# Small engine carburetor

**Who needs it**
- Builders and repairers of generators, pumps and log splitters with upright single-cylinder four-stroke petrol engines. One carburetor must serve 240 to 390 cc, up to 10 kW.

**Goals**
- Governed running at 3,600 rpm. Idle speed (about 1,400 rpm) and idle mixture can be adjusted.
- Hand choke that holds part settings. The shroud's slot gives its grip 30 mm of travel.
- Fuel shut-off on the carburetor, worked with 20 N at most.
- Draining for storage without removal, with at most 2 mL left.

**Fit** (seen along the air, from the bore's axis)
- M6 studs: one 27.1 mm right and 2.4 mm down, one 23.7 mm left and 10.2 mm up. They leave 70 mm for the carburetor.
- Air cleaner opening 29.9 mm. Insulator passage 26.9 mm, straight for 10 mm.
- Governor rod and light spring, 2 mm wire, 23 mm above the axis. Their arms are 16.6 and 11.1 mm from the throttle's axis, which is 13 mm ahead of the engine face.
- Fuel hose of 4.5 mm bore.
- Controls included: 120 mm high, 120 mm wide, 100 mm along the air. Dry mass up to 400 g.

**Duty**
- Gravity feed from 0.2 m of head up to 10 kPa, without flooding. Petrol with up to 10 % ethanol.
- -20 to 50 °C, dust, engine vibration.
- A 50 N push on a hand control at its stop, or a 50 N pull on the hose, does no harm.
- ISO metric threads, for service.

**Business**
- 200,000 a year, at a factory cost below 6 dollars.
- The maker is a mid-sized engine parts firm. It has forging, moulding, machining, sintering, casting, pressing, heat treatment, joining, coating and assembly, with regular suppliers of wire goods, seals, fasteners, electrical parts and packaging.

# The design

## One throat for 240 and 390 cc

At 3,600 rpm the engine breathes 30 times a second, each time in about a quarter of the cycle. With full filling, 390 cc draws 0.39 × 30 × 4 = 47 L/s during the stroke, and 240 cc draws 29 L/s.

A 21 mm throat has 346 mm². The small engine reaches 83 m/s there, which gives ½ × 1.2 × 83² = 4.1 kPa of suction. Lifting fuel about 22 mm to the throat takes only 0.16 kPa. The large engine reaches 135 m/s. A 17 mm throat would push that to 206 m/s, over half the speed of sound, and cost power.

The choke stands ahead of the throat and the throttle behind it, with their shafts 8 and 49 mm from the inlet face. The body is 62 mm long. Fully open, the throttle plate reaches about 0.5 mm into the insulator's passage, which is straight there.

## Choices that shape the layout

| Choice | Alternative | Why it loses |
|---|---|---|
| Float bowl | Diaphragm chamber | It works at any angle, which an upright engine doesn't need, and adds a membrane and a calibrated spring |
| Fixed throat | Sliding piston | It suits changing speeds; this engine is governed, and the piston needs a close sliding fit |
| Aluminium body | Zinc body | If aluminium takes half of the 400 g, the same body in zinc weighs 480 g |
| Drawn steel bowl, 0.76 mm | Cast aluminium, 2 mm | Similar mass (6.0 against 5.4 kg/m²), but its rim and drain need machining; the cost aim decides |
| Flat rotor on rubber | Taper cock | Its two cones must be lapped together |
| Choke lever linked to the shaft | Lever on the shaft | With a 44 mm grip, 70° sweeps 54 mm; the slot allows 30 |

## Holding the fuel level

The needle closes a 2 mm hole. At 10 kPa the fuel pushes it with 0.01 × 3.14 = 0.031 N. The needle hangs 6 mm from the float's hinge, and the float's lift acts about 27 mm from it. A covered float should press with about 0.09 N. At 0.2 m of head the hole alone passes 0.6 × 3.14 × 1.98 = 3.7 mL/s, against about 1.5 mL/s at 10 kW.

The seat's flange rests on a machined face, so press depth doesn't shift the level. The bowl is vented to the inlet face, outside the 29.9 mm opening. If the air cleaner's gasket leaves this vent open to clean air, which the buyer has yet to confirm, a clogged cleaner acts on the fuel as well as on the throat.

The bowl's floor seats on the central jet tower, and one M8 bolt holds it. Its rim stands 0.3 mm off the casting and touches only the O-ring, squeezed (2.5 - 1.85) / 2.5 = 26 %.

## Two circuits in one tower

Main fuel passes a 0.95 mm jet and rises through an emulsion tube into the throat. Air enters the tube by five rows of holes, four of them below the resting fuel. The jet clamps the tube on a cone, which parts this air from the idle fuel.

Idle fuel leaves at the tube's foot and rises beside the tower to a 0.4 mm pilot jet. A pointed screw trims the idle port, and two 1 mm transfer holes open as the throttle moves.

The areas alone give (346 / 0.709) × √(1.2 / 740), about 20 parts of air to one of fuel, leaner than full load wants. The tube in the throat deepens the suction, by an amount that only an engine will show. The main jet is therefore a starting size, and it unscrews. If the engine runs lean, a larger one must replace it: for 13 to one the areas ask for 0.95 × √(20 / 13), about 1.2 mm.

## Plates, shafts and hands

At idle, 70 kPa on the throttle plate gives 40 N. The half-round shaft sees about 130 MPa beside its screw hole, so it is stainless steel. The plate's oversize hole lets it centre in the bore before its screw is tightened.

The choke shaft carries little, so it is moulded acetal. Its plate clears the bore's flats by 0.4 mm. Over a 40 K fall the shaft shortens against the body by 33 × 87e-6 × 40 = 0.11 mm.

The choke lever turns 31° and drives an 8 mm crank through 70°. It stops on a cast quadrant, so a hard push never reaches the shaft. A spring finger on the lever holds four settings.

## The shut-off

A groove in the rotor's face joins two ports in a nitrile packing. A spring squeezed 4.6 mm presses them together with about 75 N, so 0.5 mm of wear or swelling changes the force by a ninth. The 31 mm lever brings the width to 108 mm; a 45 mm lever would pass 120.

## What 200,000 a year asks of each piece

| Pieces | Material | Process and its demands |
|---|---|---|
| Body | Aluminium A380 | Die cast, then machined: draft, and straight drillings closed by six balls and a plug |
| Bowl, drain boss | Steel | Drawn; headed; welded, then zinc plated: generous radii |
| Float and lid, choke shaft and lever, rotor, pilot jet | Acetal | Moulded: thin walls, draft, cored backs |
| Throttle lever | PA6-GF30 | Moulded over its shaft |
| Main jet, air jets, pilot orifice, tube, seat, needle, nipple, mixture screw; passage plug | Brass; aluminium 6061-T6 | Turned from bar: stock drills, lead-ins |
| Throttle shaft | Stainless steel 303 | Turned, milled, tapped |
| Throttle plate; choke plate and cover | Brass; zinc-plated steel | Stamped: holes clear of the edges |
| Packing; needle tip | Nitrile; fluororubber | Pressed in moulds |
| Bowl bolt | Steel | Headed, thread rolled |
| Shaft seals | Felt | Die cut |
| Springs, float pin | Stainless wire | Coiled; cut |

Other screws, balls, O-rings and washers are bought in standard sizes.

## Order of assembly

1. Press plugs, air jets, nipple and seat into the body.
2. Fit the felts and throttle shaft, centre the plate and tighten it. Fit the choke shaft and push its plate through.
3. Fit the pilot jet, then the idle screw that traps it, and the mixture screw.
4. Drop in the emulsion tube and tighten the main jet.
5. Weld the lid to the float, hang the needle on the float, and pin it. The bowl's wall then traps the pin.
6. Fit the O-ring, the bowl, its bolt and the drain bolt.
7. Stack packing, rotor, spring and cover. Fit the choke lever last.

## Check against the brief

| Target | Verdict |
|---|---|
| 120 × 120 × 100 mm; 70 mm on the studs | Met: 106 × 108 × 86 mm; 62 mm |
| 400 g | To be weighed; 350 g budget |
| Studs, openings, governor, hose | Met: 29.9 and 26.9 mm openings; rod holes 16.6 and 11.1 mm out, 23 mm up; 5 mm nipple with a 6 mm barb; 7 mm stud holes leave 1 mm of play |
| Metric threads | Met: M3, M4, M4 × 0.5, M6, M7 × 0.75, M8 × 1 |
| Choke travel 30 mm | Met: 24 mm |
| 240 to 390 cc, 10 kW, 3,600 rpm, idle | To be tested, with the jet sizes |
| Feed from 0.2 m to 10 kPa | To be tested |
| Shut-off 20 N | To be tested; estimate 8 to 17 N |
| 50 N on controls and hose | To be tested; the levers reach about 45 MPa, and acetal yields at 65 in a cool room but lower at 50 °C, so push them hot and thicken any that give |
| 2 mL left | To be tested; estimate 1 mL |
| Choke holds its settings | To be tested |
| Temperature, ethanol, dust, vibration | To be tested |
| 6 dollars at 200,000 a year | Not costed; the drawn bowl, moulded controls and ball plugs serve it |

Weak spots still open:
- The choke's spring finger may reach 57 MPa at its root, so it needs a life test, and must become thinner than 2.5 mm if it cracks.
- The finger may not pull the lever fully home; the hand does that. Measure how far short it stops; steeper notches would pull harder.
- The felts stop dust, not air. A gripping rubber ring would drag on the governor. If the leak upsets the idle, the throttle shaft needs a closer fit.
- The pilot jet's O-ring grooves must be turned after moulding, which adds an operation that the costing must include.

design.py (build123d, millimetres) builds the pieces and their assembly, and ends with product, the parts list, where each made piece names the folder of its shop programs. Its other words: bodies: what moves as one, the first standing still; joins: how the copies of a body hold; joints: a tree, each at 0 in the pose drawn; stops: copies that meet at the end of a range; loops: pins that close a linkage; followers: pushed along until they touch; springs: their two ends; order: each copy with the way it comes from, and how far; show: about six seconds of the product at work; stands: false if it is held, hung or bolted down; mounted: what a wall, door or bench holds; along: threaded on before the wire is fixed; part_of: the larger machine; limbs: a latch, tab or flap that bends as part of its piece; yearly: how many are made in a year; spec: the ratings, loads, sizes and flows of such a product; turn: leaves its place by turning; tolerances: datums, sizes and fits that matter, by piece. Part 1 of 2:

FILE: design.py
"""Float carburetor with hand choke and fuel valve, for a four-stroke engine of 240 to 390 cc.

Sizes start at the middle of the air inlet: x toward the bowl (down in service), y with the air, z toward the fuel valve.
"""
from math import asin, atan2, cos, degrees, dist, radians, sin, tan

from build123d import *


def polar(r, angle, about=(0, 0)):
    return about[0] + r * cos(radians(angle)), about[1] + r * sin(radians(angle))


def bearing(a, b):
    return degrees(atan2(b[1] - a[1], b[0] - a[0]))


X, Y, Z = Vector(1, 0, 0), Vector(0, 1, 0), Vector(0, 0, 1)
UP = (Align.CENTER, Align.CENTER, Align.MIN)
DRAFT = 1
SLOPE = tan(radians(DRAFT))

# Barrel and flanges
LENGTH, FLANGE, BARREL_R = 62, 9, 17.5
INLET_D, INLET_FLATS, INLET_LENGTH = 29.9, (-14, 12.4), 17
THROAT_D, BORE_D, BORE_Y, ENGINE_FLANGE = 21, 26.9, 42, 7
STUD_PITCH, STUD_D = 52.4, 7  # for two M6 studs
STUDS = [polar(side * STUD_PITCH / 2, 76, (-3.9, 1.7)) for side in (1, -1)]
INLET_OUTLINE = [(4.5, 35.9, 4.5), (-20, 20.6, 4), (-20.2, 10.5, 0), (-21, 9.2, 0), (-21.2, -4, 0), (-18.8, -4.2, 0), (-15.6, -29.8, 5.5),
                 (0, -30.4, 1), (17.5, -11.2, 1), (24.7, -11, 0), (24.7, 8.5, 0), (16.5, 8.9, 2.5)]  # x, z, corner radius
ENGINE_OUTLINE = [(8.3, 39, 6), (-3, 33, 5), (-18, 10, 8), (-18.5, -8, 8), (-16, -30, 5.5), (0, -30.4, 1), (17.5, -11.2, 1), (24.7, -11, 0),
                  (24.7, 8.5, 0), (19.5, 9, 1), (19, 24, 6)]
INLET_CORES = [(-13, 15.8, 6, 7), (-2.8, 20.8, 4.5, 7), (*STUDS[0], 6.3, 12), (*STUDS[1], 6.3, 6.5)]  # x, z, diameter, depth
IDLE_Z, IDLE_BOSS_Z, MIXTURE_Y, TRANSFER_Y = -17, -23, 51, 45.6
ENGINE_CORES = [(12.5, 16, 6, 6), (0, IDLE_Z, 3.2, 5), *[(*at, 6.3, 5) for at in STUDS]]
VENT, VENT_DEPTH, MAIN_AIR, PILOT_AIR, PILOT_AIR_Y = (7.4, 20.1), 16, (3.3, 14.7), (1.4, -14.4), 4
MAIN_AIR_D, PILOT_AIR_D, AIR_JET_DEPTH = 3.5, 4.5, 8.5
SPARE_BOSS = (10, 23, -31.5)

# Bowl and its roof
MID = LENGTH / 2
DOME_X, DOME_R, CEILING_X, CHAMBER_R = 8.3, 27.5, 11, 25
RING_X, RING_R, SEAL_X, LIP_X, LIP_R, LIP_GAP, SADDLE_END = 19.5, 31.5, 23.5, 24.7, 33.4, (10, 43), 40.5
# The bowl's floor seats on the tower, and its rim on the O-ring alone. Nubs in the groove pinch the ring
SEAL_D, SEAL_CORD, SEAL_GROOVE, SEAL_NUBS, RIM_GAP = 55, 2.5, (26.5, 30.1, 1.55), 8, 0.3  # groove: two radii and depth
BOWL_R, RIM_R, BOWL_T, BOWL_SHOULDER, BOWL_DEPTH, SUMP_R, SUMP_ANGLE = 26.8, 30.6, 0.76, 27.9, 37.3, 16, 36
RAMP_FROM, RAMP_ANGLE, DRAIN_OFFSET, DRAIN_HOLE = 11, 33, 9.5, 6.2
TOWER_X = SEAL_X + RIM_GAP + BOWL_DEPTH - BOWL_T
BOLT_D, BOLT_LENGTH, BOLT_HOLE, BOLT_FLANGE, BOLT_AF, BOLT_HEAD, WASHER_T = 8, 10, 8.4, (14.5, 1.2), 10, 6.2, 1
DRAIN_BOSS, DRAIN_SLOT, WELD_RING = (9.5, 5.6), (2.4, 1.8), (3.9, 0.4)  # diameter, width or radius, and height

# Float valve
NEEDLE_U, HINGE_U, HINGE_X, FLOAT_DROP = 15, 21, 36, 13
FLOAT_ANGLE = bearing((0, 0), (-4, 3))
NEEDLE = polar(NEEDLE_U, FLOAT_ANGLE, (MID, 0))
FLOAT_R, FLOAT_BORE, FLOAT_END, FLOAT_TOP, FLOAT_WALL, FORK_T, FLOAT_TAIL = 23.5, 13, 15, 11.5, 0.95, 1.5, 7.5  # the fuel stands at x = 29.5
TONGUE, WELD_SHEAR = (0.8, 1.6), 0.25  # the lid's shear joint: thickness and height, and what melts
POST_GAP, POST_T, PIN_D, PIN_LENGTH = 12, 2.5, 2, 25.6  # the bowl's wall traps the pin
POST_W, POST_END, KNUCKLE_R = 6.7, 3.2, 2.35  # a post's width at its foot and its height past the pin: 1.5 pin diameters all round
SEAT_D, SEAT_LENGTH, SEAT_FLANGE, SEAT_LAND, SEAT_ORIFICE, SEAT_GUIDE = 7, 8.8, (8.8, 1.5), 1.8, 2, 4.6
SEAT_BOSS_R, SEAT_BOSS_X = 5.5, 30  # the seat's flange on this machined face sets the fuel level
SEAT_X = SEAT_BOSS_X + SEAT_FLANGE[1] - SEAT_LENGTH
NEEDLE_X, NEEDLE_AF, NEEDLE_BODY, NEEDLE_WINDOW = 26.5, 3.5, 5.3, 3.8
NEEDLE_STROKE = (HINGE_U - NEEDLE_U) * tan(radians(FLOAT_DROP))
NEEDLE_SPRING = dict(wire=0.2, outer=3.3, active_coils=3, free_length=3.2, fitted_length=round(HINGE_X - FORK_T - NEEDLE_X - NEEDLE_BODY, 1))

# Metering
WELL_D, NOZZLE_X, JACKET_X, TUBE_SEAT_X, EMULSION_BORE, FEED_X = 5.3, 7, (14.5, 39.5), 41, 2.4, 50.8
MAIN_JET_D, MAIN_JET_X, MAIN_JET_LENGTH, MAIN_JET_ORIFICE, BOLT_DRILL = 7, 45.5, 4.5, 0.95, 11.3
BLEED_HOLES, IDLE_FEED = [(28 + 2.5 * k, 90 * (k % 2), 0.7) for k in range(5)], (43.8, 0, 1.2)  # x, angle, diameter
# Idle fuel leaves the well just above the main jet, rises beside the tower, and slants out to the pilot jet
LINK_X, RISER, RISER_X, IDLE_X, IDLE_ANGLE, MAIN_AIR_ANGLE = 43.2, (MID, -8.3), (22.6, 49.5), 13.5, 45, -41
PILOT, PILOT_X, PILOT_HEAD, PILOT_LENGTH = (MID, -15.5), -16.7, 2, 23.8
ORIFICE, ORIFICE_AT = (1.8, 3.6), 20.7
PILOT_RINGS = {"outer": (2.9, 5.6), "inner": (22.3, 5)}  # along the jet, bore; the inner ring passes the cross holes freely
LOCK_SPRING = dict(wire=0.6, outer=5.6, active_coils=4, free_length=9, fitted_length=6)
MIXTURE_HEAD, MIXTURE_THREAD, SCREW_TRAVEL = 14, (4.7, 12.2), 720  # the mixture screw stands two turns off its seat
IDLE_PORT_D, MIXTURE_POINT = 1.8, (0.7, 1.1, 2.6)  # the screw's slim point meters the port: radius at its tip and root, length
BALL_D, LINK_BALL_D, SLOT = 4, 2.5, (1.2, 1.2)

# Shafts
SHAFT_D, SHAFT_BOSS_R, FELT, LEVER_X, SHAFT_END = 6, 7.5, (10, 2), -21.4, 17  # both shafts hang by their levers on the bosses
FELT_X = LEVER_X + FELT[1] + 0.1  # the seals hug the shafts and lie free in their pockets
THROTTLE, THROTTLE_SEAT, THROTTLE_TILT, THROTTLE_TRAVEL, THROTTLE_GAP, PLATE_T = (49, 0), 10, 13, 76, 0.04, 0.91  # tilts: shut and at idle
THROTTLE_LEVER_T, THROTTLE_ARM = 3.5, (20, -1.5, 4.5)  # reach and its two edges
THROTTLE_STOP = polar(12.5, 180 - degrees(asin((THROTTLE_ARM[2] + 3) / 12.5)) - THROTTLE_TRAVEL, THROTTLE)
IDLE_SCREW, IDLE_SCREW_LENGTH = (-23, 32), 16
IDLE_LUG_Z = THROTTLE_ARM[1] - IDLE_SCREW_LENGTH + LOCK_SPRING["fitted_length"]
CHOKE, CHOKE_TILT, CHOKE_TRAVEL, CHOKE_HEAD_T, CHOKE_HUB_R, CHOKE_TAIL = (8, 2), 15, 70, 7, 5.5, (0.3, -10.8)
CHOKE_SIDE_GAP, CHOKE_RIM_GAP = 0.7, 0.5  # at the inlet's mouth; the plate runs clear of the drafted bore as its acetal shaft grows and shrinks
CHOKE_PLATE_X = (INLET_FLATS[0] + CHOKE_SIDE_GAP, INLET_FLATS[1] - CHOKE_SIDE_GAP)
BRIDGE, BRIDGES = dict(l=4, w=1.6, h=0.6), [(-9.5, 3.8), (7.9, 3.8)]
DIMPLE, DIMPLES = dict(l=2.6, w=1, r=0.4, h=0.4), [(-7.3, -3.9), (5.7, -3.9)]
CRANK_R, CRANK_PIN_D, CRANK_HALF, CRANK_PIN_X = 8, 4.6, 3.3, -37  # a short crank, swinging evenly about the lever's post, can't lock in the slot
PIVOT, PIVOT_D, PIVOT_X, HANDLE_X, HANDLE_ANGLE, HANDLE_LENGTH = (17, 23), 7, -28, -29.3, 156, 44
HANDLE_OVER, HANDLE_UNDER, ARM_EDGES, ARM_T, COLLAR_T, PIVOT_TIP = 2, 1.5, (-4, 5), 5.4, 8.5, 5
PIVOT_END = HANDLE_X - HANDLE_OVER - 0.2
CRANK_ANGLE = bearing(CHOKE, PIVOT) - CHOKE_TRAVEL / 2
CRANK_PIN = polar(CRANK_R, CRANK_ANGLE, CHOKE)
SLOT_ANGLE = bearing(PIVOT, CRANK_PIN)
HANDLE_TRAVEL = bearing(PIVOT, polar(CRANK_R, CRANK_ANGLE + CHOKE_TRAVEL, CHOKE)) - SLOT_ANGLE
# The lever's arm and spoke stop on the ends of a cast quadrant, and its spring finger clicks into the notches
QUADRANT_R, NOTCHES, NOTCH_DEPTH, NOTCH_SLOPE, SPOKE_ANGLE, SPOKE_EDGE = (15, 18), 4, 1.3, 45, 17, 4.5
FINGER_R, FINGER_T, NOSE_ANGLE, NOSE_R = 19.7, 2.5, -36, 0.7  # the finger rests unbent in each notch, so the acetal can't creep

# Fuel valve
VALVE, CUP_R, CUP_X, ROTOR_R, COVER_X, COVER_T, COVER_R = (17, 43), 12.3, 3, 8.5, -7.3, 1.21, 13.8
POST_R, POST_AT, POST_ANGLES, COVER_HOLES = 3.6, 12.8, (30, 210), (8.2, 3.2)
FUEL_LEVER_ANGLE, FUEL_LEVER_LENGTH, FUEL_TRAVEL = 95, 31, 86
PACKING_X, PACKING_T, PACKING_SQUEEZE, ROTOR_PLAY = 6.3, 2, 0.22, 0.5
VALVE_SPRING = dict(wire=1.5, outer=12.6, active_coils=2, free_length=13.2, fitted_length=8.6)
PORT_R, PORT_D, PORT_ANGLES, PEG_D = 5.2, 3, (-67.4, 50), 2.4
PEGS = [(PORT_R, 228), (3, 180)]  # radius and angle; the packing fits them one way only
OUTLET, INLET = (polar(PORT_R, a, VALVE) for a in PORT_ANGLES)
COLUMN_Y, COLUMN_Z, COLUMN_X, FUEL_X, PLUG = (13.2, 24.2), 56.2, 21.5, 16.5, (7, 4)
COLUMN_PAD = [(9.4, 46), (19, 46), (19, 55.6), (9.4, 55.6)]
NIPPLE_X, INLET_X, NIPPLE_Y, NIPPLE_D, NIPPLE_SEAT, NIPPLE_LENGTH = 12.4, 11.5, 30, 5, 6.5, 20  # for a 4.5 fuel hose
POSTS = [polar(POST_AT, a, VALVE) for a in POST_ANGLES]


def across(x, at=(0, 0), angle=0):
    """The plane square to the shafts at x, with its origin at (y, z)."""
    return Plane((x, *at), x_dir=(0, *polar(1, angle)), z_dir=X)


def facing(at, along):
    return Plane(Vector(at), z_dir=Vector(along))


def slant(angle):
    return Vector(cos(radians(angle)), 0, sin(radians(angle)))


def outline(corners):
    """A polygon from (x, y, corner radius)."""
    with BuildSketch() as s:
        Polygon(*[c[:2] for c in corners], align=None)
        for x, y, r in corners:
            if r:
                fillet(s.vertices().sort_by_distance((x, y, 0))[0], r)
    face = s.face()
    return face if face.normal_at().Z > 0 else -face


def spun(profile, plane=Plane.XY, mode=Mode.ADD):
    """Revolves (r, z) points about the plane's normal."""
    return revolve(plane * Face(Wire.make_polygon([(r, 0, z) for r, z in profile])), Axis(plane.origin, plane.z_dir), mode=mode)


def boss(at, along, r, length, draft=DRAFT, edge=0.0, mode=Mode.ADD):
    """A drafted round of radius r at its tip, that widens along its length."""
    with BuildPart(facing(at, along), mode=Mode.PRIVATE) as b:
        Cone(r, r + length * tan(radians(draft)), length, align=UP)
        if edge:
            fillet(b.edges().filter_by(GeomType.CIRCLE).sort_by(SortBy.RADIUS)[0], edge)
    add(b.part, mode=mode)


def pad(x, tip, y, z, r=1.0, mode=Mode.ADD):
    """A drafted block over the spans y and z, from x to its tip."""
    face = across(x) * outline([(y[0], z[0], r), (y[1], z[0], r), (y[1], z[1], r), (y[0], z[1], r)])
    return extrude(face if tip > x else -face, abs(tip - x), taper=DRAFT, mode=mode)


def hole(at, along, d, depth, **more):
    return dict(at=Vector(at), along=Vector(along), d=d, depth=depth, **more)


def stepped(at, along, *steps):
    """Holes in line from one mouth: (diameter, depth, and more words). No drill reaches deeper than 10 diameters."""
    return [hole(at, along, d, depth, **dict(*more)) for d, depth, *more in steps]


def drill(holes):
    """Cuts the holes with their drill points and lead-ins, and threads at the major diameter."""
    tools = []
    for h in holes:
        r = h["d"] / 2
        mouth = [(r, -0.5)]
        if "tap" in h:
            mouth = [(h["tap"] / 2, -0.5), (h["tap"] / 2, h["tap_depth"]), (r, h["tap_depth"])]
        if "countersink" in h:
            mouth = [(h["countersink"] / 2 + 0.5, -0.5), (r, h["countersink"] / 2 - r)]
        tools.append(spun([(0, -0.5), *mouth, (r, h["depth"]), (0, h["depth"] + 0.6 * r)], facing(h["at"], h["along"]), Mode.PRIVATE))
    add(tools, mode=Mode.SUBTRACT)


FLOAT_PLANE = across(HINGE_X, (MID, 0), FLOAT_ANGLE)
HINGE_AT, HINGE_AXIS = FLOAT_PLANE.from_local_coords((HINGE_U, 0, 0)), FLOAT_PLANE.y_dir
REAMED = dict(ream=True)
BALL_SEAT = (BALL_D - 0.03, 4.8, REAMED)
# Mouths of the drillings that a ball closes
AIR_MOUTH = (Vector(MAIN_AIR[0], MID, MAIN_AIR[1]) - slant(MAIN_AIR_ANGLE) * 5.4, slant(MAIN_AIR_ANGLE))
IDLE_MOUTH = (Vector(IDLE_X, *PILOT) - slant(IDLE_ANGLE) * 13, slant(IDLE_ANGLE))
MIXTURE_MOUTH = (Vector(0, LENGTH, IDLE_Z), -Y)
TRANSFER_MOUTH = (Vector(0, TRANSFER_Y, IDLE_BOSS_Z), Z)
RISER_MOUTH = (Vector(RISER_X[1], *RISER), -X)
BALL_MOUTHS = [AIR_MOUTH, IDLE_MOUTH, MIXTURE_MOUTH, TRANSFER_MOUTH, RISER_MOUTH]
LINK_MOUTH = (Vector(LINK_X, MID, 6.3), -Z)
BODY_HOLES = [
    *[hole((x, 0, z), Y, STUD_D, depth) for (x, z), depth in zip(STUDS, (26, FLANGE + 1))],
    *[hole((x, LENGTH, z), -Y, STUD_D, ENGINE_FLANGE + 2) for x, z in STUDS],
    *[hole((FELT_X, *at), X, SHAFT_D, SHAFT_END + 0.7 - FELT_X, ream=True) for at in (CHOKE, THROTTLE)],
    *[hole((COVER_X, *at), X, 2.5, 9, tap=3, pitch=0.5, tap_depth=7.5) for at in POSTS],
    hole((PIVOT_END, *PIVOT), X, 2.5, 8.5, tap=3, pitch=0.5, tap_depth=7),
    # Fuel supply: nipple, valve ports, column, needle seat
    hole((NIPPLE_X, NIPPLE_Y, INLET[1]), -Y, NIPPLE_D, NIPPLE_SEAT + 0.7, ream=True),
    hole((INLET_X, NIPPLE_Y, INLET[1]), -Y, 2.6, NIPPLE_Y - INLET[0]),
    hole((PACKING_X, *INLET), X, PORT_D - 0.2, INLET_X - PACKING_X),
    *stepped((FUEL_X, NEEDLE[0], COLUMN_Z), -Z, (PLUG[0], PLUG[1] + 1.7, REAMED), (4.8, COLUMN_Z - NEEDLE[1] + 0.5)),
    hole((PACKING_X, *OUTLET), X, PORT_D - 0.2, FUEL_X - PACKING_X),
    *stepped((SEAT_BOSS_X, *NEEDLE), -X, (SEAT_D, SEAT_BOSS_X - SEAT_X + 0.8, dict(ream=True, countersink=SEAT_D + 0.5)), (3, SEAT_BOSS_X - FUEL_X)),
    hole(HINGE_AT - HINGE_AXIS * (POST_GAP / 2 + POST_T + 0.5), HINGE_AXIS, PIN_D + 0.1, POST_GAP + 2 * POST_T + 2),
    # Bowl vent
    hole((VENT[0], 0, VENT[1]), Y, 2.8, MID - 4),
    # Main circuit: feed holes, bolt thread, main jet's thread with the tube's seat, well, air bleed
    hole((FEED_X, MID - 7, 0), Y, 2, 14),
    hole((TOWER_X, MID, 0), -X, 7.1, BOLT_DRILL, tap=BOLT_D, pitch=1, tap_depth=BOLT_DRILL - 1.5),
    hole((TOWER_X - BOLT_DRILL, MID, 0), -X, 6.3, TOWER_X - BOLT_DRILL - TUBE_SEAT_X, tap=MAIN_JET_D, pitch=0.75, tap_depth=4.6),
    hole((TOWER_X, MID, 0), -X, WELL_D, TOWER_X - THROAT_D / 2 + 1, ream=True),
    *stepped((MAIN_AIR[0], 0, MAIN_AIR[1]), Y, (MAIN_AIR_D, AIR_JET_DEPTH + 1, REAMED), (3.2, MID + 0.5)),
    *stepped(*AIR_MOUTH, BALL_SEAT, (2.8, 26)),
    # Idle circuit: pilot jet, its fuel and its air, mixture passage, idle port and transfer holes
    *stepped((PILOT_X, *PILOT), X, (PILOT_RINGS["outer"][1], 20.2, dict(ream=True, countersink=6.2)), (PILOT_RINGS["inner"][1], PILOT_LENGTH + 1, REAMED),
             (4.1, IDLE_X - PILOT_X)),
    *stepped(*IDLE_MOUTH, BALL_SEAT, (3, 26.5)),
    *stepped(*RISER_MOUTH, BALL_SEAT, (3.8, RISER_X[1] - RISER_X[0])),
    *stepped(*LINK_MOUTH, (LINK_BALL_D - 0.03, 4.5, REAMED), (2.3, LINK_MOUTH[0].Z - RISER[1])),
    *stepped((PILOT_AIR[0], PILOT_AIR_Y, PILOT_AIR[1]), Y, (PILOT_AIR_D, AIR_JET_DEPTH + 1, REAMED), (3, MID - 1.5 - PILOT_AIR_Y)),
    *stepped(*MIXTURE_MOUTH, BALL_SEAT, (3, LENGTH - MID - 1.5)),
    *stepped(*TRANSFER_MOUTH, BALL_SEAT),
    *[hole((0, TRANSFER_Y + side * 0.85, IDLE_BOSS_Z), Z, 1, 9.8) for side in (-1, 1)],
    *stepped((0, MIXTURE_Y, IDLE_BOSS_Z), Z, (3.5, 7.2, dict(tap=4, pitch=0.5, tap_depth=4.5)), (IDLE_PORT_D, 10)),
    hole((*IDLE_SCREW, IDLE_LUG_Z), Z, 3.3, 9, tap=4, pitch=0.7, tap_depth=7.5),
]


def flange_back(y, way, thick):
    """The back of the flange on the face y leans, for draft along x and z."""
    return facing((0, y + way * thick, 0), (-0.02, way, -0.02))


def make_flange(corners, y, way, thick, stock):
    """A flange on the face y that widens inward. The inlet's has a cheek that runs on to the column."""
    with BuildPart() as p:
        face = Plane.XZ.offset(-(y + way * (thick + 5))) * outline(corners)
        extrude(face if way > 0 else -face, thick + 5 + stock, taper=DRAFT)
        with BuildPart(mode=Mode.SUBTRACT):
            with Locations(flange_back(y, way, thick)):
                Box(120, 120, 20, align=UP)
            if way > 0:
                pad(RING_X, -3, (0, COLUMN_Y[0] + 0.6), (12, 45), mode=Mode.SUBTRACT)
    return p.part


def make_airway(stock):
    """Inlet with its flats and air bleed bosses, venturi, and throttle bore."""
    cored = BORE_D / 2 - 0.48
    bore = [(BORE_D / 2 - 0.27, LENGTH + 1)] if stock else [(BORE_D / 2, BORE_Y), (BORE_D / 2, LENGTH + 1)]
    with BuildPart() as p:
        with BuildSketch():
            with BuildLine():
                mouth = Polyline((0, -1), (INLET_D / 2 + SLOPE, -1), (INLET_D / 2 - INLET_LENGTH * SLOPE, INLET_LENGTH))
                TangentArc((THROAT_D / 2, MID), mouth @ 1, tangent=(0, -1))
                Polyline((THROAT_D / 2, MID), (cored, BORE_Y), *bore, (0, LENGTH + 1), (0, -1))
            make_face()
        revolve(axis=Axis.Y)
        with BuildSketch(Plane.XY.offset(-15)):
            for x, side in zip(INLET_FLATS, (-1, 1)):
                Polygon((x + side * SLOPE, -1), (x + side * 5, -1), (x + side * 5, MID), (x - side * MID * SLOPE, MID), align=None)
        extrude(amount=30, dir=Z, mode=Mode.SUBTRACT)
        with BuildSketch(Plane.XZ.offset(1)):
            with Locations((0, -13)):
                SlotCenterToCenter(6, 8.2, rotation=90)
        extrude(amount=-PILOT_AIR_Y - 1, taper=DRAFT)
        boss((MAIN_AIR[0], -1, MAIN_AIR[1]), Y, 3.1, MID, mode=Mode.SUBTRACT)
        boss((PILOT_AIR[0], PILOT_AIR_Y, PILOT_AIR[1]), Y, 3.5, MID - PILOT_AIR_Y, 0.6, mode=Mode.SUBTRACT)
    return p.part

def make_chamber():
    """The room in the bowl's roof, round the barrel"""
    with BuildPart() as p:
        boss((CEILING_X, MID, 0), X, CHAMBER_R - 0.5, SEAL_X - CEILING_X, 2, edge=1.5)
        spun([(0, 0), (RING_R + 0.1, 0), (RING_R + 0.2, 4), (0, 4)], across(SEAL_X, (MID, 0)))
        inner, outer, depth = SEAL_GROOVE
        spun([(inner, 0), (inner + 0.05, -depth), (outer - 0.05, -depth), (outer, 0)], across(SEAL_X, (MID, 0)))
        for k in range(SEAL_NUBS):
            boss((SEAL_X, *polar(inner + 0.05, 360 * (k + 0.5) / SEAL_NUBS, (MID, 0))), -X, 1.2, depth, 2, mode=Mode.SUBTRACT)
        pad(SEAL_X + 3, SEAL_X, (-2, LENGTH + 2), (-9, 9))
        spun([(0, 0), (BARREL_R, 0), (BARREL_R, LENGTH), (0, LENGTH)], facing((0, 0, 0), Y), Mode.SUBTRACT)
    return p.part


def quadrant_section(x):
    """Its ends lie along the choke lever's arm when shut, and along its spoke when open"""
    grow = (x - HANDLE_X) * SLOPE
    inner, rim = QUADRANT_R[0] - grow, QUADRANT_R[1] + grow
    shut = [(r, SLOT_ANGLE + degrees(asin((ARM_EDGES[1] - grow) / r))) for r in (rim, inner)]
    opened = [(r, SPOKE_ANGLE + HANDLE_TRAVEL - degrees(asin((SPOKE_EDGE - grow) / r))) for r in (inner, rim)]
    half = degrees(NOTCH_DEPTH / tan(radians(NOTCH_SLOPE)) / rim)
    angles = [NOSE_ANGLE + HANDLE_TRAVEL * k / (NOTCHES - 1) for k in range(NOTCHES)]
    notches = [corner for a in angles for corner in ((rim, a + half), (rim - NOTCH_DEPTH, a), (rim, a - half))]
    return across(x, PIVOT) * outline([(*polar(*corner), 0) for corner in (*opened, *notches, *shut)])


def make_casting(stock=0.0):
    """The body as it leaves the die, with stock on both gasket faces, the throttle bore, the tower's end and the seat's boss."""
    airway, chamber = make_airway(stock), make_chamber()
    flanges = [make_flange(INLET_OUTLINE, 0, 1, FLANGE, stock), make_flange(ENGINE_OUTLINE, LENGTH, -1, ENGINE_FLANGE, stock)]
    with BuildPart() as roof:
        spun([(0, DOME_X - 1.2), (DOME_R - 0.3, DOME_X), (DOME_R, RING_X - 0.5), (RING_R + 0.1, RING_X), (RING_R, SEAL_X), (0, SEAL_X)], across(0, (MID, 0)))
        with BuildPart(mode=Mode.PRIVATE) as lip:
            spun([(RING_R - 1, RING_X - 0.1), (LIP_R, RING_X), (LIP_R - 0.15, LIP_X), (RING_R - 1, LIP_X)], across(0, (MID, 0)))
            pad(LIP_X + 1, RING_X - 1, LIP_GAP, (15, 40), mode=Mode.SUBTRACT)
        add(lip.part)
        extrude(across(RING_X, (MID, 0)) * outline([(10, 26, 0), (11, 31, 0.5), (17, 30, 5), (27.5, 24.5, 2), (30.5, 12, 0), (24, 12, 0)]), 6.5, taper=DRAFT)
        with BuildPart(mode=Mode.PRIVATE) as saddle:
            boss((RING_X, MID, 0), -X, RING_R + 0.1, RING_X - DOME_X)
            pad(RING_X, DOME_X, (COLUMN_Y[0] + 1, SADDLE_END), (15, 40), mode=Mode.INTERSECT)
        add(saddle.part)
        with Locations((0, -stock, 0)):
            Box(100, LENGTH + 2 * stock, 100, align=(Align.CENTER, Align.MIN, Align.CENTER), mode=Mode.INTERSECT)
    with BuildPart() as p:
        add([*flanges, roof.part])
        spun([(0, 3), (BARREL_R, 3), (BARREL_R, LENGTH - 3), (0, LENGTH - 3)], facing((0, 0, 0), Y))
        # Ribs over the air bleed, the vent and the idle passage
        extrude(Plane.XZ.offset(-MID) * outline([(-1, 17.3, 0), (RING_X - 0.5, 18, 0), (RING_X - 0.5, 8, 0), (9, 8, 0)]), 5 - MID)
        add(pad(9, -3, (MID - 4.5, MID + 4.5), (10, 21.5), mode=Mode.PRIVATE).split(facing(*AIR_MOUTH)))
        pad(9, -2, (5, MID - 3.5), (10, 19.3))
        pad(9, 3.8, (5, MID + 4), (10, 24))
        spun([(0, 5), (4.1, 5), (4.1, LENGTH - 3), (0, LENGTH - 3)], facing((0, 0, IDLE_Z), Y))
        with BuildSketch(Plane.XY.offset(-15)):
            with Locations((0, (MIXTURE_Y + TRANSFER_Y) / 2)):
                SlotCenterToCenter(MIXTURE_Y - TRANSFER_Y, 9.2, rotation=90)
        extrude(amount=IDLE_BOSS_Z + 15, taper=2)
        add(Solid.make_cone(4.8, 5.2, 14, facing((5, MID, -29), Z)).split(facing(*IDLE_MOUTH)))
        boss(SPARE_BOSS, Z, 5.2, 17, 2, edge=1.2)
        boss(Vector(SPARE_BOSS) + 5 * Z, -Z, 2.2, 6, 3, mode=Mode.SUBTRACT)
        # Shaft bosses, the throttle's stop, the pilot jet's boss and the idle screw's lug
        for at in (CHOKE, THROTTLE):
            boss((LEVER_X, *at), X, SHAFT_BOSS_R - 0.1, 9.5)
            boss((FELT_X, *at), -X, FELT[0] / 2 + 0.1, 3, 2, mode=Mode.SUBTRACT)
        boss((LEVER_X - 3, *THROTTLE_STOP), X, 2.95, 14, edge=0.5)
        boss((PILOT_X, *PILOT), X, 4.4, DOME_X - PILOT_X + 1)
        pad(-12, IDLE_SCREW[0] - 4, (IDLE_SCREW[1] - 4.3, IDLE_SCREW[1] + 4.3), (IDLE_LUG_Z - 0.2, IDLE_LUG_Z + 5.6))
        # Post of the choke lever, on a rib, and its quadrant
        boss((PIVOT_X, *PIVOT), X, PIVOT_D / 2 - 0.1, 16, 0.6)
        boss((PIVOT_END, *PIVOT), X, PIVOT_TIP / 2 - 0.02, 5)
        boss((-12.5, *PIVOT), X, 4.4, 22, edge=0.5)
        pad(0, -12, (PIVOT[0] - 2, PIVOT[0] + 2), (10, PIVOT[1]))
        loft([quadrant_section(HANDLE_X - ARM_T), quadrant_section(-5)], ruled=True)
        # Fuel valve: cup, cover posts, column with its raised pad and rib, and nipple boss
        with BuildSketch(across(DOME_X, VALVE)):
            Circle(CUP_R + 0.1)
            Polygon((-CUP_R - 0.1, 0), (-CUP_R - 0.2, -17), (5, -17), (5, 0), align=None)
        extrude(amount=CUP_X - DOME_X, taper=DRAFT)
        boss((COVER_X, *POSTS[0]), X, POST_R - 0.1, DOME_X - COVER_X, edge=0.6)
        spun([(0, COVER_X), (POST_R - 0.7, COVER_X), (POST_R - 0.1, COVER_X + 0.6), (POST_R + 0.1, CUP_X), (1.7, CUP_X + 1.7), (1.5, DOME_X - 0.8), (0, DOME_X - 0.8)], across(0, POSTS[1]))
        with BuildSketch(Plane.XY.offset(20)):
            add(outline([(DOME_X, COLUMN_Y[0], 0), (COLUMN_X, COLUMN_Y[0] + 0.3, 2.5), (COLUMN_X, COLUMN_Y[1] - 0.3, 5), (DOME_X, COLUMN_Y[1], 0)]))
        add(extrude(amount=COLUMN_Z - 19, mode=Mode.PRIVATE).split(facing((FUEL_X, 0, COLUMN_Z), (-0.02, 0, -1))))
        extrude(Plane.XZ.offset(-COLUMN_Y[0] - 0.5) * outline([(x, z, 0.8) for x, z in COLUMN_PAD]), 1.2, taper=10)
        pad(DOME_X, COLUMN_X - 1.5, (COLUMN_Y[1] - 2, COLUMN_Y[1] + 2), (20, COLUMN_Z - 2), 0.8)
        pad(DOME_X, 18, (NEEDLE[0], NIPPLE_Y + 0.1), (INLET[1] - 4.4, INLET[1] + 4.4))
        boss((PACKING_X, *VALVE), -X, ROTOR_R + 0.15, PACKING_X - CUP_X + 0.01, mode=Mode.SUBTRACT)
        for peg in PEGS:
            boss((PACKING_X - 1.2, *polar(*peg, VALVE)), X, PEG_D / 2 - 0.05, 1.5, 2)
        # Inside the roof: jet tower with its idle ribs, shaft bearings, fuel rib, seat boss and float posts
        add(chamber, mode=Mode.SUBTRACT)
        boss((TOWER_X + stock, MID, 0), -X, 6 - 0.014 * stock, TOWER_X + stock - JACKET_X[0], 0.8)
        pad(CEILING_X, RISER_X[1], (MID - 4.1, MID + 4.1), (RISER[1] - 4.1, 0), 4)
        add(pad(CEILING_X - 1, 30, (MID - 3.5, MID + 3.5), (-23, 0), mode=Mode.PRIVATE).split(facing(IDLE_MOUTH[0] - 4.3 * Z, slant(IDLE_ANGLE + 90))))
        for at in (CHOKE, THROTTLE):
            boss((SHAFT_END + 4, *at), -X, 4.7, 5.5, 2, edge=1.5)
        pad(CEILING_X - 1, FUEL_X + 4.4, (NEEDLE[0] - 4, NEEDLE[0] + 4), (NEEDLE[1], 24))
        boss((SEAT_BOSS_X + stock, *NEEDLE), -X, SEAT_BOSS_R - SLOPE * stock, SEAT_BOSS_X + stock - CEILING_X + 1)
        for side in (-1, 1):
            with BuildSketch(FLOAT_PLANE.offset(CEILING_X - 1 - HINGE_X)) as foot:
                with Locations((HINGE_U, side * (POST_GAP + POST_T) / 2)):
                    RectangleRounded(POST_W, POST_T + 0.6, 0.8)
            extrude(amount=HINGE_X + POST_END + 1 - CEILING_X, taper=0.7)
            extrude(foot.sketch.moved(Location(FLOAT_PLANE.x_dir)), SEAL_X - CEILING_X, taper=DRAFT)
            with BuildSketch(FLOAT_PLANE.offset(CEILING_X - 1 - HINGE_X)):  # a web ties the post to the seat's boss
                SlotCenterPoint((NEEDLE_U + 3, side * SEAT_BOSS_R), (HINGE_U - 2, side * (POST_GAP + POST_T) / 2), POST_T + 0.3)
            extrude(amount=SEAT_BOSS_X - CEILING_X + 0.5, taper=DRAFT)
        # Cores for the vent, the well, the fuel passage, the needle seat, the pilot jet and the transfer holes' pocket
        pad(CEILING_X + 0.5, 5.6, (MID - 7, MID + 2), (VENT[1] - 2, VENT[1] + 2), 1.5, Mode.SUBTRACT)
        spun([(0, 9), (1.9, 9), (2.3, TUBE_SEAT_X), (2.6, TUBE_SEAT_X), (2.8, FEED_X), (3, FEED_X), (3.25, TOWER_X + 1), (0, TOWER_X + 1)], across(0, (MID, 0)), Mode.SUBTRACT)
        boss((FUEL_X, NEEDLE[0], COLUMN_Z - 30), Z, 2.45, 31, mode=Mode.SUBTRACT)
        boss((SEAT_X - 0.2, *NEEDLE), X, 2.9, 9, 2, mode=Mode.SUBTRACT)
        boss((FUEL_X + 1, *NEEDLE), X, 1.3, 5, 2, mode=Mode.SUBTRACT)
        boss((PILOT_X + 20.3, *PILOT), -X, 1.9, 21, mode=Mode.SUBTRACT)
        boss((0, TRANSFER_Y, IDLE_Z + 1.7), -Z, 1.5, 9, 2, mode=Mode.SUBTRACT)
        # Air passage and the pockets of the inlet face
        add(airway, mode=Mode.SUBTRACT)
        for y, way, cores in ((0, Y, INLET_CORES), (LENGTH, -Y, ENGINE_CORES)):
            for x, z, d, depth in cores:
                boss(Vector(x, y, z) + way * depth, -way, d / 2 - 2 * SLOPE * depth, depth + 1, 2, mode=Mode.SUBTRACT)
        with BuildSketch(Plane.XZ.offset(1)):
            with Locations(VENT):
                RectangleRounded(6, 3.4, 0.5, rotation=-52)
        extrude(amount=-VENT_DEPTH - 1, taper=DRAFT, mode=Mode.SUBTRACT)
    return p.part


def make_body():
    casting = make_casting()
    with BuildPart() as p:
        add(casting)
        drill(BODY_HOLES)
    return p.part


RAMP = Plane((0, -RAMP_FROM, BOWL_DEPTH), x_dir=X, z_dir=(0, *polar(1, 90 + RAMP_ANGLE)))
DRAIN = RAMP.shift_origin(RAMP.from_local_coords((0, -DRAIN_OFFSET, 0)))


def make_bowl_form(inset):
    """What the bowl's skin encloses, inset from its outside: cup, sump and the ramp for the drain."""
    shoulder, lean = BOWL_SHOULDER - inset, radians(SUMP_ANGLE)
    with BuildPart() as p:
        with Locations((0, 0, -5)):
            Cylinder(45, shoulder + 5, align=UP)
        with BuildSketch(Plane.XY.offset(shoulder)):
            with Locations((0, -12)):
                SlotCenterToCenter(24, 2 * (SUMP_R + inset * tan(lean) - inset / cos(lean)), rotation=90)
        extrude(amount=BOWL_DEPTH - BOWL_SHOULDER, taper=SUMP_ANGLE)
        fillet([e for e in p.edges() if abs(e.center().Z - shoulder) < 1e-4 and e.length < 100], 2.5 + inset)
        fillet(p.edges().group_by(Axis.Z)[-1], 2.5 - inset)
        split(bisect_by=RAMP.offset(-inset), keep=Keep.BOTTOM)
        fillet([e for e in p.faces().filter_by(RAMP)[0].edges() if e.center().Z > shoulder - 0.01], 3 - inset)
        Cylinder(BOWL_R - inset, 100, rotation=(0, 0, 90), mode=Mode.INTERSECT)
        wall = p.faces().filter_by(GeomType.CYLINDER).sort_by(SortBy.AREA)[-1]
        fillet([e for e in wall.edges() if e.bounding_box().min.Z > 10], 4 - inset)
        with Locations((0, 0, -6)):
            Cylinder(45, 6 + BOWL_T - inset, rotation=(0, 0, 90), align=UP)
        fillet([e for e in p.edges().filter_by(GeomType.CIRCLE) if abs(e.radius - BOWL_R + inset) < 1e-4 and e.center().Z < 1], 1.1 + inset)
    return p.part


def make_bowl():
    outside, inside = make_bowl_form(0), make_bowl_form(BOWL_T)
    with BuildPart() as p:
        add(outside)
        add(inside, mode=Mode.SUBTRACT)
        with Locations((0, 0, -1)):
            Cylinder(RIM_R, 50, align=UP, mode=Mode.INTERSECT)
        Cylinder(BOLT_HOLE / 2, 50, align=UP, mode=Mode.SUBTRACT)
        with Locations(DRAIN):
            Cylinder(DRAIN_HOLE / 2, 4, mode=Mode.SUBTRACT)
    return p.part


def drain_boss_profile(bore):
    (d, height), (ring, rise) = DRAIN_BOSS, WELD_RING
    return [(bore / 2, rise), (ring - 0.3 - rise, rise), (ring - 0.3, 0), (ring + 0.3, 0), (ring + 0.3 + rise, rise), (d / 2, rise),
            (d / 2, height - 0.3), (d / 2 - 0.3, height), (bore / 2, height)]


def make_drain_boss():
    """A weld nut M6. The slot in its foot lets the sump run out. Its ring projection melts down in welding"""
    with BuildPart() as p:
        spun(drain_boss_profile(6))
        Box(20, DRAIN_SLOT[0], 2 * DRAIN_SLOT[1], mode=Mode.SUBTRACT)
    return p.part


BOLT_CORNER = BOLT_AF / 2 / cos(radians(30))
BOLT_HEAD_PROFILE = [(BOLT_FLANGE[0] / 2, 0), (BOLT_FLANGE[0] / 2, BOLT_FLANGE[1] - 0.3), (BOLT_CORNER, BOLT_FLANGE[1] + 0.3), (BOLT_CORNER, BOLT_HEAD - 0.5),
                     (BOLT_AF / 2 - 0.2, BOLT_HEAD), (3.2, BOLT_HEAD), (2.6, BOLT_HEAD - 0.6), (0, BOLT_HEAD - 0.6)]


def make_bowl_bolt():
    """M8 x 1, with a flanged and indented hexagon head."""
    with BuildPart() as p:
        spun([(0, -BOLT_LENGTH), (BOLT_D / 2 - 0.7, -BOLT_LENGTH), (BOLT_D / 2, -BOLT_LENGTH + 0.7), (BOLT_D / 2, 0), *BOLT_HEAD_PROFILE])
        with BuildSketch(Plane.XY.offset(BOLT_FLANGE[1] + 0.3)):
            Circle(BOLT_AF)
            RegularPolygon(BOLT_AF / 2, 6, major_radius=False, mode=Mode.SUBTRACT)
        extrude(amount=BOLT_HEAD, mode=Mode.SUBTRACT)
    return p.part


def horseshoe(inset):
    """The float's plan; +x points to the hinge."""
    with BuildSketch() as s:
        Circle(FLOAT_R - inset)
        with Locations((15, 0)):
            SlotCenterToCenter(32, 2 * (FLOAT_BORE + inset), mode=Mode.SUBTRACT)
        split(bisect_by=Plane.YZ.offset(FLOAT_END - inset), keep=Keep.BOTTOM)
        fillet(s.vertices().group_by(Axis.X)[-1], 2.4 - inset)
    return s.face()


def make_float():
    """The shell, with the needle's fork, the knuckle and the tail that limits the drop on the seat's boss."""
    half, drop = POST_GAP / 2 - 0.4, radians(FLOAT_DROP)
    tail = HINGE_U + (NEEDLE_U + SEAT_BOSS_R - HINGE_U + FLOAT_TAIL * sin(drop)) / cos(drop)
    with BuildPart() as p:
        for inset, mode in ((0, Mode.ADD), (FLOAT_WALL, Mode.SUBTRACT)):
            loft([horseshoe(inset), Pos(0, 0, inset - FLOAT_TOP) * horseshoe(inset + (FLOAT_TOP - inset) * SLOPE)], mode=mode)
            if not inset:
                fillet(p.edges().group_by(Axis.Z)[0], 0.5)
        extrude(outline([(8, -FLOAT_BORE - 0.4, 0), (12.5, -FLOAT_BORE - 0.4, 0), (12.5, -half, 1), (HINGE_U, -half, 0),
                         (HINGE_U, half, 0), (12.5, half, 1), (12.5, FLOAT_BORE + 0.4, 0), (8, FLOAT_BORE + 0.4, 0)]), -FORK_T)
        with Locations((HINGE_U, 0, 0)):
            Cylinder(KNUCKLE_R, 2 * half, rotation=(90, 0, 0))
        with BuildSketch():
            with Locations((tail + 0.65, 0)):
                Rectangle(1.4, 4)
        extrude(amount=-FLOAT_TAIL, taper=0.6)
        with Locations((HINGE_U, 0, 0)):
            Cylinder(PIN_D / 2 + 0.1, 2 * POST_GAP, rotation=(90, 0, 0), mode=Mode.SUBTRACT)
        with BuildSketch():
            SlotCenterPoint((NEEDLE_U - 1.2, 0), (NEEDLE_U + 0.3, 0), 1.9)
            with Locations((NEEDLE_U - NEEDLE_WINDOW, 0)):
                Circle(1.9)
        extrude(amount=-FORK_T, mode=Mode.SUBTRACT)
    return p.part


def make_float_lid(shear=0.0):
    """Its tongue is an ultrasonic shear joint: the tip finds the shell's mouth, and the root is moulded larger by shear, which melts."""
    thick, height = TONGUE
    with BuildPart() as p:
        extrude(horseshoe(0), FLOAT_WALL, dir=Z)
        extrude(horseshoe(FLOAT_WALL - shear), 0.6 * height, dir=-Z)
        extrude(horseshoe(FLOAT_WALL + 0.1), height, dir=-Z)
        extrude(horseshoe(FLOAT_WALL + 0.1 + thick), height, dir=-Z, mode=Mode.SUBTRACT)
    return p.part


def tight(d):
    """The radius that is a press fit in a reamed hole."""
    return (d + (0.028 if d < 6 else 0.04)) / 2


def plug_profile(d, length):
    """Pressed in at z = 0, with a lead-in."""
    r = tight(d)
    return [(0, 0), (r - 0.2, 0), (r, 0.4), (r, length), (0, length)]


# Turned pieces as (r, z) profiles, and their bores as (diameter, depth) from z = 0
JET_LENGTH, TUBE_LENGTH, TUBE_SEAT, TUBE_R = 4, MAIN_JET_X - NOZZLE_X, TUBE_SEAT_X - NOZZLE_X, WELL_D / 2 - 0.02
JACKET = [x - NOZZLE_X for x in JACKET_X]

TUBE_HOLES = [(x - NOZZLE_X, a, d) for x, a, d in (*BLEED_HOLES, IDLE_FEED)]
NECK = NEEDLE_BODY + NEEDLE_SPRING["fitted_length"] + FORK_T + 0.3
TURNED = {
    "main air jet": (plug_profile(MAIN_AIR_D, JET_LENGTH), [(1.2, JET_LENGTH)]),
    "pilot air jet": (plug_profile(PILOT_AIR_D, JET_LENGTH), [(1.4, JET_LENGTH)]),
    "pilot orifice": ([(0, 0), (ORIFICE[0] / 2, 0), (ORIFICE[0] / 2, ORIFICE[1]), (0, ORIFICE[1])], [(0.9, 2), (0.4, ORIFICE[1])]),
    "passage plug": (plug_profile(*PLUG), []),
    "needle seat": ([(0, SEAT_GUIDE / 2 + 0.4), (SEAT_GUIDE / 2 + 0.4, 0), (SEAT_FLANGE[0] / 2, 0), (SEAT_FLANGE[0] / 2, SEAT_FLANGE[1]), (tight(SEAT_D), SEAT_FLANGE[1]),
                     (tight(SEAT_D), SEAT_LENGTH - 0.4), (SEAT_D / 2 - 0.2, SEAT_LENGTH), (0, SEAT_LENGTH)],
                    [(SEAT_GUIDE, SEAT_LENGTH - SEAT_LAND), (SEAT_ORIFICE, SEAT_LENGTH)]),
    "fuel nipple": ([*plug_profile(NIPPLE_D, NIPPLE_LENGTH - 4.5)[:-1], (3, NIPPLE_LENGTH - 4), (3, NIPPLE_LENGTH - 3), (2.1, NIPPLE_LENGTH), (0, NIPPLE_LENGTH)], [(PORT_D, NIPPLE_LENGTH)]),
    "main jet": ([(0, 0), (MAIN_JET_D / 2 - 0.5, 0), (MAIN_JET_D / 2, 0.5), (MAIN_JET_D / 2, MAIN_JET_LENGTH - 0.5), (MAIN_JET_D / 2 - 0.5, MAIN_JET_LENGTH),
                  (0, MAIN_JET_LENGTH)], [(2.2, 2.5), (MAIN_JET_ORIFICE, MAIN_JET_LENGTH)]),
    # The main jet clamps the tube's foot on its seat, which parts the air jacket from the idle circuit's fuel
    "emulsion tube": ([(0, 0), (1.8, 0), (2, 0.2), (2, 3.6), (TUBE_R, 4.2), (TUBE_R, JACKET[0]), (1.8, JACKET[0]), (1.8, JACKET[1]), (TUBE_R, JACKET[1]),
                       (TUBE_R, TUBE_SEAT - 0.31), (3.05, TUBE_SEAT - 0.06), (3.05, TUBE_SEAT + 0.9), (2.4, TUBE_SEAT + 0.9), (2.4, TUBE_LENGTH - 1),
                       (3.05, TUBE_LENGTH - 1), (3.05, TUBE_LENGTH), (0, TUBE_LENGTH)], [(EMULSION_BORE, TUBE_LENGTH)]),
    "mixture screw": ([(0, 0), (MIXTURE_POINT[0], 0), MIXTURE_POINT[1:], (MIXTURE_POINT[1], MIXTURE_THREAD[0]), (1.6, MIXTURE_THREAD[0]),
                       (2, MIXTURE_THREAD[0] + 0.4), (2, MIXTURE_HEAD), (3.15, MIXTURE_HEAD), (3.15, MIXTURE_HEAD + 2.2), (2.85, MIXTURE_HEAD + 2.5), (0, MIXTURE_HEAD + 2.5)], []),
    "needle": ([(0, -1.4), (0.8, -1.4), (0.8, -0.8), (0.55, -0.8), (0.55, 0), (2.25, 0), (2.25, NEEDLE_BODY), (0.75, NEEDLE_BODY), (0.75, NECK), (1.35, NECK), (1.35, NECK + 1), (0, NECK + 1)], []),
    "throttle shaft": ([(0, LEVER_X - THROTTLE_LEVER_T), (2.98, LEVER_X - THROTTLE_LEVER_T), (2.98, SHAFT_END - 0.4), (2.6, SHAFT_END), (0, SHAFT_END)], []),
}
# Ring grooves key the moulded-in orifice and the press fits that fuel wets: radius of the floor, start and end
RINGS = {name: (d / 2 - 0.15, z, z + 0.7) for name, d, z in
         (("pilot orifice", ORIFICE[0], 2.4), ("passage plug", PLUG[0], 1.8), ("fuel nipple", NIPPLE_D, 5.4), ("needle seat", SEAT_D, 7.2))}


def make_turned(name):
    profile, bores = TURNED[name]
    with BuildPart() as p:
        spun(profile)
        for d, depth in bores:
            Cylinder(d / 2, depth, align=UP, mode=Mode.SUBTRACT)
        if name in RINGS:
            r, start, end = RINGS[name]
            spun([(r, start), (r + 1, start), (r + 1, end), (r, end)], mode=Mode.SUBTRACT)
    return p.part


def make_main_air_jet():
    return make_turned("main air jet")


def make_pilot_air_jet():
    return make_turned("pilot air jet")


def make_pilot_orifice():
    return make_turned("pilot orifice")


def make_passage_plug():
    return make_turned("passage plug")


def make_needle_seat():
    return make_turned("needle seat")


def make_fuel_nipple():
    return make_turned("fuel nipple")


def make_slotted(name, z):
    blank = make_turned(name)
    with BuildPart() as p:
        add(blank)
        with Locations((0, 0, z)):
            Box(10, SLOT[0], 2 * SLOT[1], mode=Mode.SUBTRACT)
    return p.part


def make_main_jet():
    """M7 x 0.75."""
    return make_slotted("main jet", 0)


def make_mixture_screw():
    """M4 x 0.5."""
    return make_slotted("mixture screw", TURNED["mixture screw"][0][-1][1])


def make_emulsion_tube():
    blank = make_turned("emulsion tube")
    with BuildPart() as p:
        add(blank)
        for z, a, d in TUBE_HOLES:
            with Locations(facing((0, 0, z), (*polar(1, a), 0))):
                Cylinder(d / 2, 6, mode=Mode.SUBTRACT)
    return p.part


def make_needle():
    """From square bar: its corners guide it and the fuel passes along its flats."""
    blank = make_turned("needle")
    with BuildPart() as p:
        add(blank)
        Box(NEEDLE_AF, NEEDLE_AF, 30, mode=Mode.INTERSECT)
    return p.part


def make_needle_tip():
    needle = make_needle()
    with BuildPart() as p:
        spun([(0, -3), (0.3, -3), (1.7, -1.25), (1.7, 0), (0, 0)])
        add(needle, mode=Mode.SUBTRACT)
    return p.part


ORIFICE_PLACE = Location(facing((0, 0, ORIFICE_AT + ORIFICE[1]), -Z))
PILOT_GROOVES = [(d / 2 - 0.8, z - 0.7, z + 0.7) for z, d in PILOT_RINGS.values()]  # radius of the floor, start and end


def make_pilot_jet(stock=0.0):
    """Moulded round its orifice. An O-ring on each side of its waist leaves the fuel no other way; their grooves are moulded with stock and turned."""
    (upper, land), waist = (d / 2 - 0.1 for _, d in PILOT_RINGS.values()), 1.7
    orifice = ORIFICE_PLACE * make_pilot_orifice()
    with BuildPart() as p:
        spun([(0, -PILOT_HEAD), (3.5, -PILOT_HEAD), (3.5, 0), (upper, 0), (upper, 4.8), (waist, 5.8), (waist, ORIFICE_AT - 0.8), (land, ORIFICE_AT - 0.1),
              (land, PILOT_LENGTH), (0.6, PILOT_LENGTH), (0.6, ORIFICE_AT), (0, ORIFICE_AT)])
        add(orifice, mode=Mode.SUBTRACT)
        for r, start, end in PILOT_GROOVES:
            spun([(r + stock, start), (3, start), (3, end), (r + stock, end)], mode=Mode.SUBTRACT)
        with Locations((0, 0, ORIFICE_AT - 0.9)):
            Box(1.3, 6, 1.8, mode=Mode.SUBTRACT)
    return p.part


SHAFT_KEY, KEY_WIDTH = 1.8, 2  # flat that keys the throttle lever
PLATE_FLAT, PLATE_HOLE = BORE_D + 0.8, 3.6  # the shaft's flat and the plate's hole let the plate centre itself in the bore


def make_throttle_shaft():
    blank = make_turned("throttle shaft")
    with BuildPart() as p:
        add(blank)
        Box(5, 8, PLATE_FLAT, align=(Align.MIN, Align.CENTER, Align.CENTER), mode=Mode.SUBTRACT)
        with Locations((SHAFT_KEY, 0, LEVER_X - THROTTLE_LEVER_T / 2)):
            Box(5, 8, KEY_WIDTH, align=(Align.MIN, Align.CENTER, Align.CENTER), mode=Mode.SUBTRACT)
        Cylinder(1.5, 8, rotation=(0, 90, 0), mode=Mode.SUBTRACT)
    return p.part


ROD_HOLES = [(-16.5, 1.5), (-11, 1.5)]


def make_throttle_lever():
    """Its arm has the holes for the governor's rod and spring, and meets both stops."""
    shaft, (reach, low, high) = make_throttle_shaft(), THROTTLE_ARM
    with BuildPart() as p:
        with BuildSketch(Plane.XY.offset(LEVER_X)) as s:
            Circle(SHAFT_BOSS_R - 1)
            add(outline([(0, low, 0), (0, high, 0), (-reach, high, 1.5), (-reach, low, 1)]))
        extrude(amount=-THROTTLE_LEVER_T, taper=0.6)
        with Locations(*[(*at, LEVER_X) for at in ROD_HOLES]):
            Cylinder(1.1, 10, mode=Mode.SUBTRACT)
        add(shaft, rotation=(0, 0, -THROTTLE_TILT), mode=Mode.SUBTRACT)
    return p.part


def make_ring(outer, inner, height):
    with BuildPart() as p:
        Cylinder(outer / 2, height, align=UP)
        Cylinder(inner / 2, height, align=UP, mode=Mode.SUBTRACT)
    return p.part


def throttle_plate_outline():
    """The ellipse that fills the bore at the seating tilt; the origin lies on the screw."""
    r, seat = BORE_D / 2 - THROTTLE_GAP, radians(THROTTLE_SEAT)
    return Pos(0, PLATE_T / 2 * tan(seat)) * Ellipse(r, (r - PLATE_T / 2 * sin(seat)) / cos(seat), mode=Mode.PRIVATE).face()


def make_throttle_plate():
    face = throttle_plate_outline()
    with BuildPart() as p:
        extrude(face, PLATE_T, dir=Z)
        Cylinder(PLATE_HOLE / 2, 5, mode=Mode.SUBTRACT)
    return p.part


def make_shaft_seal():
    return make_ring(FELT[0], SHAFT_D, FELT[1])


def make_spring(sizes):
    return make_ring(sizes["outer"], sizes["outer"] - 2 * sizes["wire"], sizes["fitted_length"])


def choke_plate_outline():
    """Cut off straight for the starting air, and notched round the pilot air boss; the origin lies on the shaft."""
    stretch = 1 / cos(radians(CHOKE_TILT))
    with BuildSketch() as s:
        with Locations((0, -CHOKE[1] * stretch)):
            Circle(INLET_D / 2 - CHOKE_RIM_GAP)
        with Locations((CHOKE_PLATE_X[0], 8.2)):
            Rectangle(CHOKE_PLATE_X[1] - CHOKE_PLATE_X[0], 30, align=(Align.MIN, Align.MAX), mode=Mode.INTERSECT)
        with Locations((PILOT_AIR[0], (PILOT_AIR[1] - CHOKE[1]) * stretch)):
            Circle(4.1, mode=Mode.SUBTRACT)
        fillet(s.vertices(), 0.6)
    return s.face()


def make_choke_plate():
    """Two bridges and two dimples hold it in the shaft's slit."""
    with BuildPart() as p:
        extrude(choke_plate_outline(), PLATE_T)
        half, w, h = BRIDGE["l"] / 2, BRIDGE["w"], BRIDGE["h"]
        for x, y in BRIDGES:
            for z, mode in ((PLATE_T, Mode.ADD), (0, Mode.SUBTRACT)):
                with BuildSketch(Plane.XZ.offset(-y)):
                    Polygon((x - half, z), (x + half, z), (x + half - h, z + h), (x - half + h, z + h), align=None)
                extrude(amount=w / 2, both=True, mode=mode)
        h = DIMPLE["h"]
        for z, mode in ((PLATE_T, Mode.ADD), (0, Mode.SUBTRACT)):
            with BuildSketch(Plane.XY.offset(z)):
                with Locations(*DIMPLES):
                    RectangleRounded(DIMPLE["l"] + 2 * h, DIMPLE["w"] + 2 * h, DIMPLE["r"] + h)
            extrude(amount=h, taper=45, mode=mode)
    return p.part


def make_choke_shaft():
    """Slit along y for the plate. Its head carries the crank pin."""
    top, head = LEVER_X - CHOKE_HEAD_T, Plane.XY.offset(LEVER_X).rotated((0, 0, -CHOKE_TILT))
    tail, end = CHOKE_TAIL
    with BuildPart() as p:
        for wall, start, height, mode in ((0, 0, -CHOKE_HEAD_T, Mode.ADD), (1.8, -CHOKE_HEAD_T, CHOKE_HEAD_T - 2.2, Mode.SUBTRACT)):
            left, reach = wall - CHOKE_HUB_R, CRANK_R - 2.8 * wall
            with BuildSketch(head.offset(start)):
                Circle(CHOKE_HUB_R - 0.3 - wall)
            with BuildSketch(head.offset(start)):
                add(outline([(left, -left, 5 - 2 * wall), (left, wall + end, 0.5), (tail - wall, wall + end, 0.5), (tail - wall, -left, 0.5)]))
            with BuildSketch(head.offset(start)):
                SlotCenterPoint(polar(reach / 2, CRANK_ANGLE), polar(reach, CRANK_ANGLE), 2 * (CRANK_HALF - wall))
            extrude(amount=height, taper=DRAFT, mode=mode)
        pin = polar(CRANK_R, CRANK_ANGLE - CHOKE_TILT)
        boss((*pin, CRANK_PIN_X), Z, CRANK_PIN_D / 2 - 0.1, top - CRANK_PIN_X, 0.6, edge=0.6)
        boss((*pin, LEVER_X - 2.2), -Z, 1, LEVER_X - CRANK_PIN_X, 0.6, mode=Mode.SUBTRACT)
        r = SHAFT_D / 2 - 0.1
        spun([(0, LEVER_X), (r, LEVER_X), (r, SHAFT_END - 0.5), (r - 0.5, SHAFT_END), (0, SHAFT_END)])
        boss((0, 0, CHOKE_PLATE_X[0] - 2), -Z, 1.1, 9, mode=Mode.SUBTRACT)
        with Locations((0, 0, sum(CHOKE_PLATE_X) / 2)):
            Box(1, 8, CHOKE_PLATE_X[1] - CHOKE_PLATE_X[0] + 0.1, mode=Mode.SUBTRACT)
    return p.part
